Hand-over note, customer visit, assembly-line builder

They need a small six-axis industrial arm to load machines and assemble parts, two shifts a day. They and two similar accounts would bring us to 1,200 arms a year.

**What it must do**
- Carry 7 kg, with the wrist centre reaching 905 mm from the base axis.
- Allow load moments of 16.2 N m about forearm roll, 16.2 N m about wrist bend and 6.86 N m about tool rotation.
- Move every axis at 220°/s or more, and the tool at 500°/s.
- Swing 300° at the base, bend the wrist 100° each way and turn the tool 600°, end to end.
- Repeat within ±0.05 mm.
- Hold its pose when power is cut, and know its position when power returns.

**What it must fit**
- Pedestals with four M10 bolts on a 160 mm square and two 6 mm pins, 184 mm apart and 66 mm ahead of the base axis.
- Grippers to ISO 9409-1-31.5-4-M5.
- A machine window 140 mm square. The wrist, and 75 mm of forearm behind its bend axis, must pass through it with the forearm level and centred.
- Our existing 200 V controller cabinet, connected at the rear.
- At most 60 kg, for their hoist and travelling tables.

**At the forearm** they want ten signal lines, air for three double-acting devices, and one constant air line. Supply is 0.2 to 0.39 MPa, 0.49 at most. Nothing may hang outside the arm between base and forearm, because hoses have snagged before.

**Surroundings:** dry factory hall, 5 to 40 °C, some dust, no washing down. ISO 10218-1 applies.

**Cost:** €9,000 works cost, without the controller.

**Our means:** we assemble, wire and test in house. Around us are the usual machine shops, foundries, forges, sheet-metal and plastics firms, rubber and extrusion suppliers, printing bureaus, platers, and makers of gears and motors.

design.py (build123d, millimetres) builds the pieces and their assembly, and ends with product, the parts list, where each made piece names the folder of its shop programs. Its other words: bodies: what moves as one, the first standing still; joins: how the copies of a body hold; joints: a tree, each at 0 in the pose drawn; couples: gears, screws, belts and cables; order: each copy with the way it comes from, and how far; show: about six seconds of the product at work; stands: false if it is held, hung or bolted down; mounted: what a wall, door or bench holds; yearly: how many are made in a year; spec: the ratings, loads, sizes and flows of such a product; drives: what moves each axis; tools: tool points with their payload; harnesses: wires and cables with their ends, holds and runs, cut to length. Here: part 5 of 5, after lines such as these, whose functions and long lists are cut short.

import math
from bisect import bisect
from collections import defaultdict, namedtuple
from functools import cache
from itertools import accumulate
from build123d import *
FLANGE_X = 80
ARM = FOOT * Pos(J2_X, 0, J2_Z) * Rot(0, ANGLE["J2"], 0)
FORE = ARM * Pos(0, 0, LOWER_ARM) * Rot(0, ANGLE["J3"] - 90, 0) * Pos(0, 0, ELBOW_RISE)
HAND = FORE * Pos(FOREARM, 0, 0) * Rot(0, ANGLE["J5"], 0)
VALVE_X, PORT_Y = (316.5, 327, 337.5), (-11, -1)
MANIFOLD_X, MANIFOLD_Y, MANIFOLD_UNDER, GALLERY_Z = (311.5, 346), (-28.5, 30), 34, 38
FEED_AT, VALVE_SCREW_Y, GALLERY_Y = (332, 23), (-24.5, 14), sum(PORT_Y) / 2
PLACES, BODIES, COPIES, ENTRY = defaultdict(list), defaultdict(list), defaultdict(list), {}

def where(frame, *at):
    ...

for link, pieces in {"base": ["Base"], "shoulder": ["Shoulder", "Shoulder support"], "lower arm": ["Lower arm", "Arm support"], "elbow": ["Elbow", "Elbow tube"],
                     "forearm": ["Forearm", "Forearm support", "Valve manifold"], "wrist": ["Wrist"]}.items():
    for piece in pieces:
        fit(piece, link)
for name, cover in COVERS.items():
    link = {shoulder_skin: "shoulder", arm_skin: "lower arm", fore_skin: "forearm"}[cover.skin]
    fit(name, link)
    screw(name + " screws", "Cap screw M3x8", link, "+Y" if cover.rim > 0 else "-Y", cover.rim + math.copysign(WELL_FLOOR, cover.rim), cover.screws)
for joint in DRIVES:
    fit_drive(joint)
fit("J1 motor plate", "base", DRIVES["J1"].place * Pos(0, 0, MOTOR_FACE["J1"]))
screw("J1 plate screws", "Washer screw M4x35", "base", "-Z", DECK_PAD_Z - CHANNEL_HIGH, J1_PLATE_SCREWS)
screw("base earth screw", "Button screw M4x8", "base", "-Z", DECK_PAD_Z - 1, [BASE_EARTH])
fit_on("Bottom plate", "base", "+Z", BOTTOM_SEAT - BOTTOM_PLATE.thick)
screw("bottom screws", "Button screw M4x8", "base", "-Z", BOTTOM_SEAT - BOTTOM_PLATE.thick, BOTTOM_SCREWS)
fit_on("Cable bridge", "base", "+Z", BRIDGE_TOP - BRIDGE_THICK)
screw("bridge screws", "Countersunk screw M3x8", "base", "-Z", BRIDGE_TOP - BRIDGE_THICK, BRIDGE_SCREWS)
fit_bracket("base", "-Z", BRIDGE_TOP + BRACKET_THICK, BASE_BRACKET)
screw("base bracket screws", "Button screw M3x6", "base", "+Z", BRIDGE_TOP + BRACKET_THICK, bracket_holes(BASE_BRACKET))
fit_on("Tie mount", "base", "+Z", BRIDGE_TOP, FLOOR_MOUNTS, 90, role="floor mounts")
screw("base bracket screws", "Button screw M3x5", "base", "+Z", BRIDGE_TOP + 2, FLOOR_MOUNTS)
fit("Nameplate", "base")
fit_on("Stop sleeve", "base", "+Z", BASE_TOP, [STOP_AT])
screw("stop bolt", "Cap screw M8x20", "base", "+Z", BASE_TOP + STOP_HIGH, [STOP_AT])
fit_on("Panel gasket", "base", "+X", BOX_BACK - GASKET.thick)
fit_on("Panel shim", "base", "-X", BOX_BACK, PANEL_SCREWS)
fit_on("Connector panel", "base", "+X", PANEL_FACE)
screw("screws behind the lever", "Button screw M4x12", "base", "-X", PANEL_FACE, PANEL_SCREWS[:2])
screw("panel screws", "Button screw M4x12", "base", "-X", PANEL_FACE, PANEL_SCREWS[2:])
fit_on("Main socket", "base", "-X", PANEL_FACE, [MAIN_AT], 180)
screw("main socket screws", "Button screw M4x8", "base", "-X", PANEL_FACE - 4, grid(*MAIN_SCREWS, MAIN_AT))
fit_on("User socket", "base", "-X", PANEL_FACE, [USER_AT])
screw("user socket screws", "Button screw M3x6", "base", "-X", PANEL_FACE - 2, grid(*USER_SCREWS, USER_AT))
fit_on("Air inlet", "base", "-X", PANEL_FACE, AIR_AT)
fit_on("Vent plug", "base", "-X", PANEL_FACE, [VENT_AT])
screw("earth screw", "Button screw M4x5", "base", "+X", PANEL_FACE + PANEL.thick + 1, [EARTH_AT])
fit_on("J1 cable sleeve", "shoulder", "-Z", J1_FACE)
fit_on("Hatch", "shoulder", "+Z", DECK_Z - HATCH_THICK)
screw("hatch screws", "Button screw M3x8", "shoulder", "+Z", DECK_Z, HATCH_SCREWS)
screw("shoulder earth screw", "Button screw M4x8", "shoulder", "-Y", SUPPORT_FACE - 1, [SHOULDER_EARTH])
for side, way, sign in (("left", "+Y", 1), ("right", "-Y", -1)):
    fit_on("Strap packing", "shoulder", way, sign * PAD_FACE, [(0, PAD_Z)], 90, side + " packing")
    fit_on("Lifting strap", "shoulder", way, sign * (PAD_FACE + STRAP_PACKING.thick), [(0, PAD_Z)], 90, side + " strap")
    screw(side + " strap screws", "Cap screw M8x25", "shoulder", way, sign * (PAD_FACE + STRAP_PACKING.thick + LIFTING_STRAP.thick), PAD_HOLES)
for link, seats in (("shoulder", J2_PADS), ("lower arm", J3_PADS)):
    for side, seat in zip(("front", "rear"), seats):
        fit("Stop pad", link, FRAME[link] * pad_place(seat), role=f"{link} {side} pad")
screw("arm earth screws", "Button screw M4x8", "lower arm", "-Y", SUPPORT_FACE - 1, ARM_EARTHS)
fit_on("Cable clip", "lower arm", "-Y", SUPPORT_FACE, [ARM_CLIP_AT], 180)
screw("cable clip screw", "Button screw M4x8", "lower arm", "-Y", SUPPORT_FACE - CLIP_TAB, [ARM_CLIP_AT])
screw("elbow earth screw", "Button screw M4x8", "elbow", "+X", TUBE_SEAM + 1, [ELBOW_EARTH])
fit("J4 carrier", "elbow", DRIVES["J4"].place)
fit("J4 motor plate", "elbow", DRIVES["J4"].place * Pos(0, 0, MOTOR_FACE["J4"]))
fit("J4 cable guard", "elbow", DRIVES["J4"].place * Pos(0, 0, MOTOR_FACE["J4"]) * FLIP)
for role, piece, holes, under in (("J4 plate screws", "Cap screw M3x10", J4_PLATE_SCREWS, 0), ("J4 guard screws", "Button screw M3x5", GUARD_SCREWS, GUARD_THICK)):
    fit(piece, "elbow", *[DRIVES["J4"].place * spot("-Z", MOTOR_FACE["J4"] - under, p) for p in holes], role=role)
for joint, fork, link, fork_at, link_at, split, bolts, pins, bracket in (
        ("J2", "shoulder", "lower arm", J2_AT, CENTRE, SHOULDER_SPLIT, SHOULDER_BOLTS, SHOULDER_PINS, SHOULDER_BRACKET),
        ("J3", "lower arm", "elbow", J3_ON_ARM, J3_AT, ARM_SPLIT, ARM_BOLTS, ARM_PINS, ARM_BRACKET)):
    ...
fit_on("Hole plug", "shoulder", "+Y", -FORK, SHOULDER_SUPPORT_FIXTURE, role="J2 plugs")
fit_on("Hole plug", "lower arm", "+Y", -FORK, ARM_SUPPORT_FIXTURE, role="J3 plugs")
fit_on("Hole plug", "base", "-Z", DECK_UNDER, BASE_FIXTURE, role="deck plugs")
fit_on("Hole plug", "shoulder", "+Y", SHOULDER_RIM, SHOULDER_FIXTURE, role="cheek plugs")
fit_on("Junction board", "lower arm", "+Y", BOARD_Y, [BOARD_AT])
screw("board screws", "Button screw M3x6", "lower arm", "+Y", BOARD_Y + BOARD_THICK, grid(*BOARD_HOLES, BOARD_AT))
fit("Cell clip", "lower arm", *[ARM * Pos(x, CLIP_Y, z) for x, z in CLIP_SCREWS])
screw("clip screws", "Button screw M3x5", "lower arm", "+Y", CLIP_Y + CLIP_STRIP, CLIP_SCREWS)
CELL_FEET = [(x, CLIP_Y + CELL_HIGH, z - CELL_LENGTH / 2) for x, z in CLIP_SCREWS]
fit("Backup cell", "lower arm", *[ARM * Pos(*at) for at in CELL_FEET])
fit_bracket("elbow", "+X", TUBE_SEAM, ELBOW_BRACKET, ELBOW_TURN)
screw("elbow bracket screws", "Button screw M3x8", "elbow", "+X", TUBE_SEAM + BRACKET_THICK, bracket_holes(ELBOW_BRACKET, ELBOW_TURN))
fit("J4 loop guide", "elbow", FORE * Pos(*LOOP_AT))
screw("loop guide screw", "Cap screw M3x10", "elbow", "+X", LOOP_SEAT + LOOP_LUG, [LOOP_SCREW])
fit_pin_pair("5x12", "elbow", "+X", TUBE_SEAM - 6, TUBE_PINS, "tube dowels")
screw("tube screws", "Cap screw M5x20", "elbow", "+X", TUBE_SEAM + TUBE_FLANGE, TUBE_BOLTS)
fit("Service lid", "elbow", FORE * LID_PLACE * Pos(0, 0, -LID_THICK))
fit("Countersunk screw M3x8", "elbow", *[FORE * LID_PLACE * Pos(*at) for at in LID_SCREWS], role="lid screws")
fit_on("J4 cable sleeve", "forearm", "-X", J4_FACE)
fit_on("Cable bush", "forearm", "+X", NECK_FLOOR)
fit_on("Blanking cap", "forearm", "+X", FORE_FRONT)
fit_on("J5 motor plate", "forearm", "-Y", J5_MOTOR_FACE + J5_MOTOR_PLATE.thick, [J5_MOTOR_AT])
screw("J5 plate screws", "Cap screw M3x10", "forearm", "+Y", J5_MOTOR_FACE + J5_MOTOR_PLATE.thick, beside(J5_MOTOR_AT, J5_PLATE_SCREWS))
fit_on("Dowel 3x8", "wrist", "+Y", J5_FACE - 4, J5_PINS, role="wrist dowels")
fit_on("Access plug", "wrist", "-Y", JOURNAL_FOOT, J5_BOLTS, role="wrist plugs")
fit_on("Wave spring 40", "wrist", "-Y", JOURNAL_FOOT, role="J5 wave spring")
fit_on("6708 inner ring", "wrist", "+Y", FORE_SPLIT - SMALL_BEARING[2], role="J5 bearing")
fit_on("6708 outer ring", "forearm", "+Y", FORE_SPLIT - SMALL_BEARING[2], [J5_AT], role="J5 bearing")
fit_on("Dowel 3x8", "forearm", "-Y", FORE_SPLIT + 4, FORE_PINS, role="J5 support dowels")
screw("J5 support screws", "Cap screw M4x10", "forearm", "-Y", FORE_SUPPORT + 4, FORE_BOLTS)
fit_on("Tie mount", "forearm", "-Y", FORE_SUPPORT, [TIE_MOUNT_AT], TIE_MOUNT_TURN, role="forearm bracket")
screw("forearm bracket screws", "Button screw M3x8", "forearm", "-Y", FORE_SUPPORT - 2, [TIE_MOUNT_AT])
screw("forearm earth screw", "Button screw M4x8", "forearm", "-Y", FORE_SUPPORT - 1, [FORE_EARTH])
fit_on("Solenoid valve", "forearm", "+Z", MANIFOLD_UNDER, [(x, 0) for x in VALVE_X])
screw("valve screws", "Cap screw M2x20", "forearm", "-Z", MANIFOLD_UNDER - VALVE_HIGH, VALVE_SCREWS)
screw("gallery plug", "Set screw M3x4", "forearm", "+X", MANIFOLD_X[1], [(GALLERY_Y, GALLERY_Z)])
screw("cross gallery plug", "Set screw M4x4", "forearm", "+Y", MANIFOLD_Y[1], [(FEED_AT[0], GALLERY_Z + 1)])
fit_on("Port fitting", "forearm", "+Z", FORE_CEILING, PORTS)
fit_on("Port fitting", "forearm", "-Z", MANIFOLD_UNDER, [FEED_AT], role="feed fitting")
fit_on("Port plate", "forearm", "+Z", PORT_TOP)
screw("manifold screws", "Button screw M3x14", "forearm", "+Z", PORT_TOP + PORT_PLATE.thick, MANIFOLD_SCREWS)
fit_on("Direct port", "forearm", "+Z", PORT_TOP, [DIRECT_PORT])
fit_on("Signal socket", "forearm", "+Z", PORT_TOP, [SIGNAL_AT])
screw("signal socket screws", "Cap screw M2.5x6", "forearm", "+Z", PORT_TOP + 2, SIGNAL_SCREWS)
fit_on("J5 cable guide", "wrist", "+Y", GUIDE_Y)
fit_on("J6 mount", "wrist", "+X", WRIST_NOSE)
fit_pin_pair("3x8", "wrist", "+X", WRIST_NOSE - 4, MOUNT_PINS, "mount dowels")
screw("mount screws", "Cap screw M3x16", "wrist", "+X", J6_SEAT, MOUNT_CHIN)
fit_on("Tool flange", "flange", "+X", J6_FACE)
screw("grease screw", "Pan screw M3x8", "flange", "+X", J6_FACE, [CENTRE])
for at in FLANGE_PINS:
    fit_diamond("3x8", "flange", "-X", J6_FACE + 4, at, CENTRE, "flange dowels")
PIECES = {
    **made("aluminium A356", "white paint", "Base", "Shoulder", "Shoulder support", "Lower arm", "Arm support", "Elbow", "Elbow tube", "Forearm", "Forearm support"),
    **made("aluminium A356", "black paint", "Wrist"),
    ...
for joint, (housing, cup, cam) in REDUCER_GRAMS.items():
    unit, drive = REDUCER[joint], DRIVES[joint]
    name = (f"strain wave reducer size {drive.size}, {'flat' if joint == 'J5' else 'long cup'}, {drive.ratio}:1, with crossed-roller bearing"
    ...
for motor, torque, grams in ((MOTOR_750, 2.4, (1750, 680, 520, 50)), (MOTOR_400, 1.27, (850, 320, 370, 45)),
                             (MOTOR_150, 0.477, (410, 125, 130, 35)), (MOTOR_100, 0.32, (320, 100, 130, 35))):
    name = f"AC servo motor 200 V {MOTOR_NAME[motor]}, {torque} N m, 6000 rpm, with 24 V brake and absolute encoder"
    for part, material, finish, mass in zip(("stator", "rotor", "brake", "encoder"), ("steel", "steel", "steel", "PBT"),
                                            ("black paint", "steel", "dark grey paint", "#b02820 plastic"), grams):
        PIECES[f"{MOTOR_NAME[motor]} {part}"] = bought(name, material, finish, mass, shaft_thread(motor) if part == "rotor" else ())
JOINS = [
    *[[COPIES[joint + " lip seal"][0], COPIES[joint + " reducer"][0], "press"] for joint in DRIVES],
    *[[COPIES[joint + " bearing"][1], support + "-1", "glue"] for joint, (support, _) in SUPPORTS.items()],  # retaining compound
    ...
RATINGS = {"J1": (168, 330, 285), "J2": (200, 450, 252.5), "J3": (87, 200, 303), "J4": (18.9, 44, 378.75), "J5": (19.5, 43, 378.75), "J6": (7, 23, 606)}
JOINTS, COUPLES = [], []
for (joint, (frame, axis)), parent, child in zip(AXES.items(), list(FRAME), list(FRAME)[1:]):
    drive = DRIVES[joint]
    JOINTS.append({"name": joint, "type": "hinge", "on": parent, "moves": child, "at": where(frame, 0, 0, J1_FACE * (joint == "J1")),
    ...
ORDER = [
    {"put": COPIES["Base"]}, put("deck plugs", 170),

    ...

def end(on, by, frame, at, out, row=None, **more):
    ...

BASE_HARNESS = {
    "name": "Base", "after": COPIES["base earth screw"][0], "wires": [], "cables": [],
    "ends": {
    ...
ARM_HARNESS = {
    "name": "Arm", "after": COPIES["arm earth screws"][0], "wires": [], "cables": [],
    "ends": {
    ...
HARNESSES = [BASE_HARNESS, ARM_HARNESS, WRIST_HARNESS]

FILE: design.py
HARNESSES += [{"name": f"Cell {n}", "after": COPIES["Backup cell"][0],
               "ends": {"cell": end(f"Backup cell-{n}", "lead", ARM, at, (0, 0, -1), (1, 0, 0)), "plug": {"board": "Junction board-1", "ref": f"J{n + 1}"}},
               "runs": [["cell", 36, "plug"]],
               "wires": [[f"CELL{n}", "cell.1", "plug.1", "AWG26 red", 0.001], ["GND", "cell.2", "plug.2", "AWG26 black", 0.001]]}
              for n, at in enumerate(CELL_FEET, 1)]

product = {
    "name": "Six-axis industrial robot arm, 7 kg, 905 mm",
    "yearly": 1200,
    "pieces": PIECES,
    "bodies": dict(BODIES),
    "joins": JOINS,
    "joints": JOINTS,
    "couples": COUPLES,
    "drives": [{"joint": joint, "by": COPIES[joint + " motor"][:2], "rated": rated, "peak": peak, "speed": speed, "brake": True}
               for joint, (rated, peak, speed) in RATINGS.items()],
    "tools": [{"on": "Tool flange-1", "at": where(HAND, FLANGE_X, 0, 0), "payload_kg": 7}],
    "harnesses": HARNESSES,
    "order": ORDER,
    "show": [
        {"move": {"J1": -70, "J2": 64, "J3": -32, "J5": -7, "J6": -70}, "seconds": 1.2},
        {"move": {"J2": 82, "J3": -37, "J5": -20}, "seconds": 0.6},
        {"move": {"J2": 44, "J3": -42, "J5": 23}, "seconds": 0.7},
        {"move": {"J1": 15, "J2": 24, "J3": -62, "J4": 180, "J5": -87, "J6": 180}, "seconds": 1.3},
        {"move": {"J1": 100, "J2": 82, "J3": -37, "J4": 0, "J5": -20, "J6": 300}, "seconds": 1.3},
        {"move": {"J1": 0, "J2": 0, "J3": 0, "J5": 0, "J6": 0}, "seconds": 1.2},
    ],
    "stands": False,
    "mounted": ["Base-1"],
    "spec": {"grams": 53500, "volts": 200, "mates": [["Tool flange-1", "PCD 31.5"], ["Base-1", "holes 160"]],
             "flows": [{"of": "air", "bar": 4.9, "bore": 2, "in": where(FORE, *FEED_AT, MANIFOLD_UNDER - 5), "out": where(FORE, VALVE_X[0], GALLERY_Y, MANIFOLD_UNDER - 2)}],
             "loads": [{"on": "Tool flange-1", "newtons": 69, "way": [0, 0, -1]}, {"joint": "J4", "newton_metres": 16.2},
                       {"joint": "J5", "newton_metres": 16.2}, {"joint": "J6", "newton_metres": 6.86}]},
}
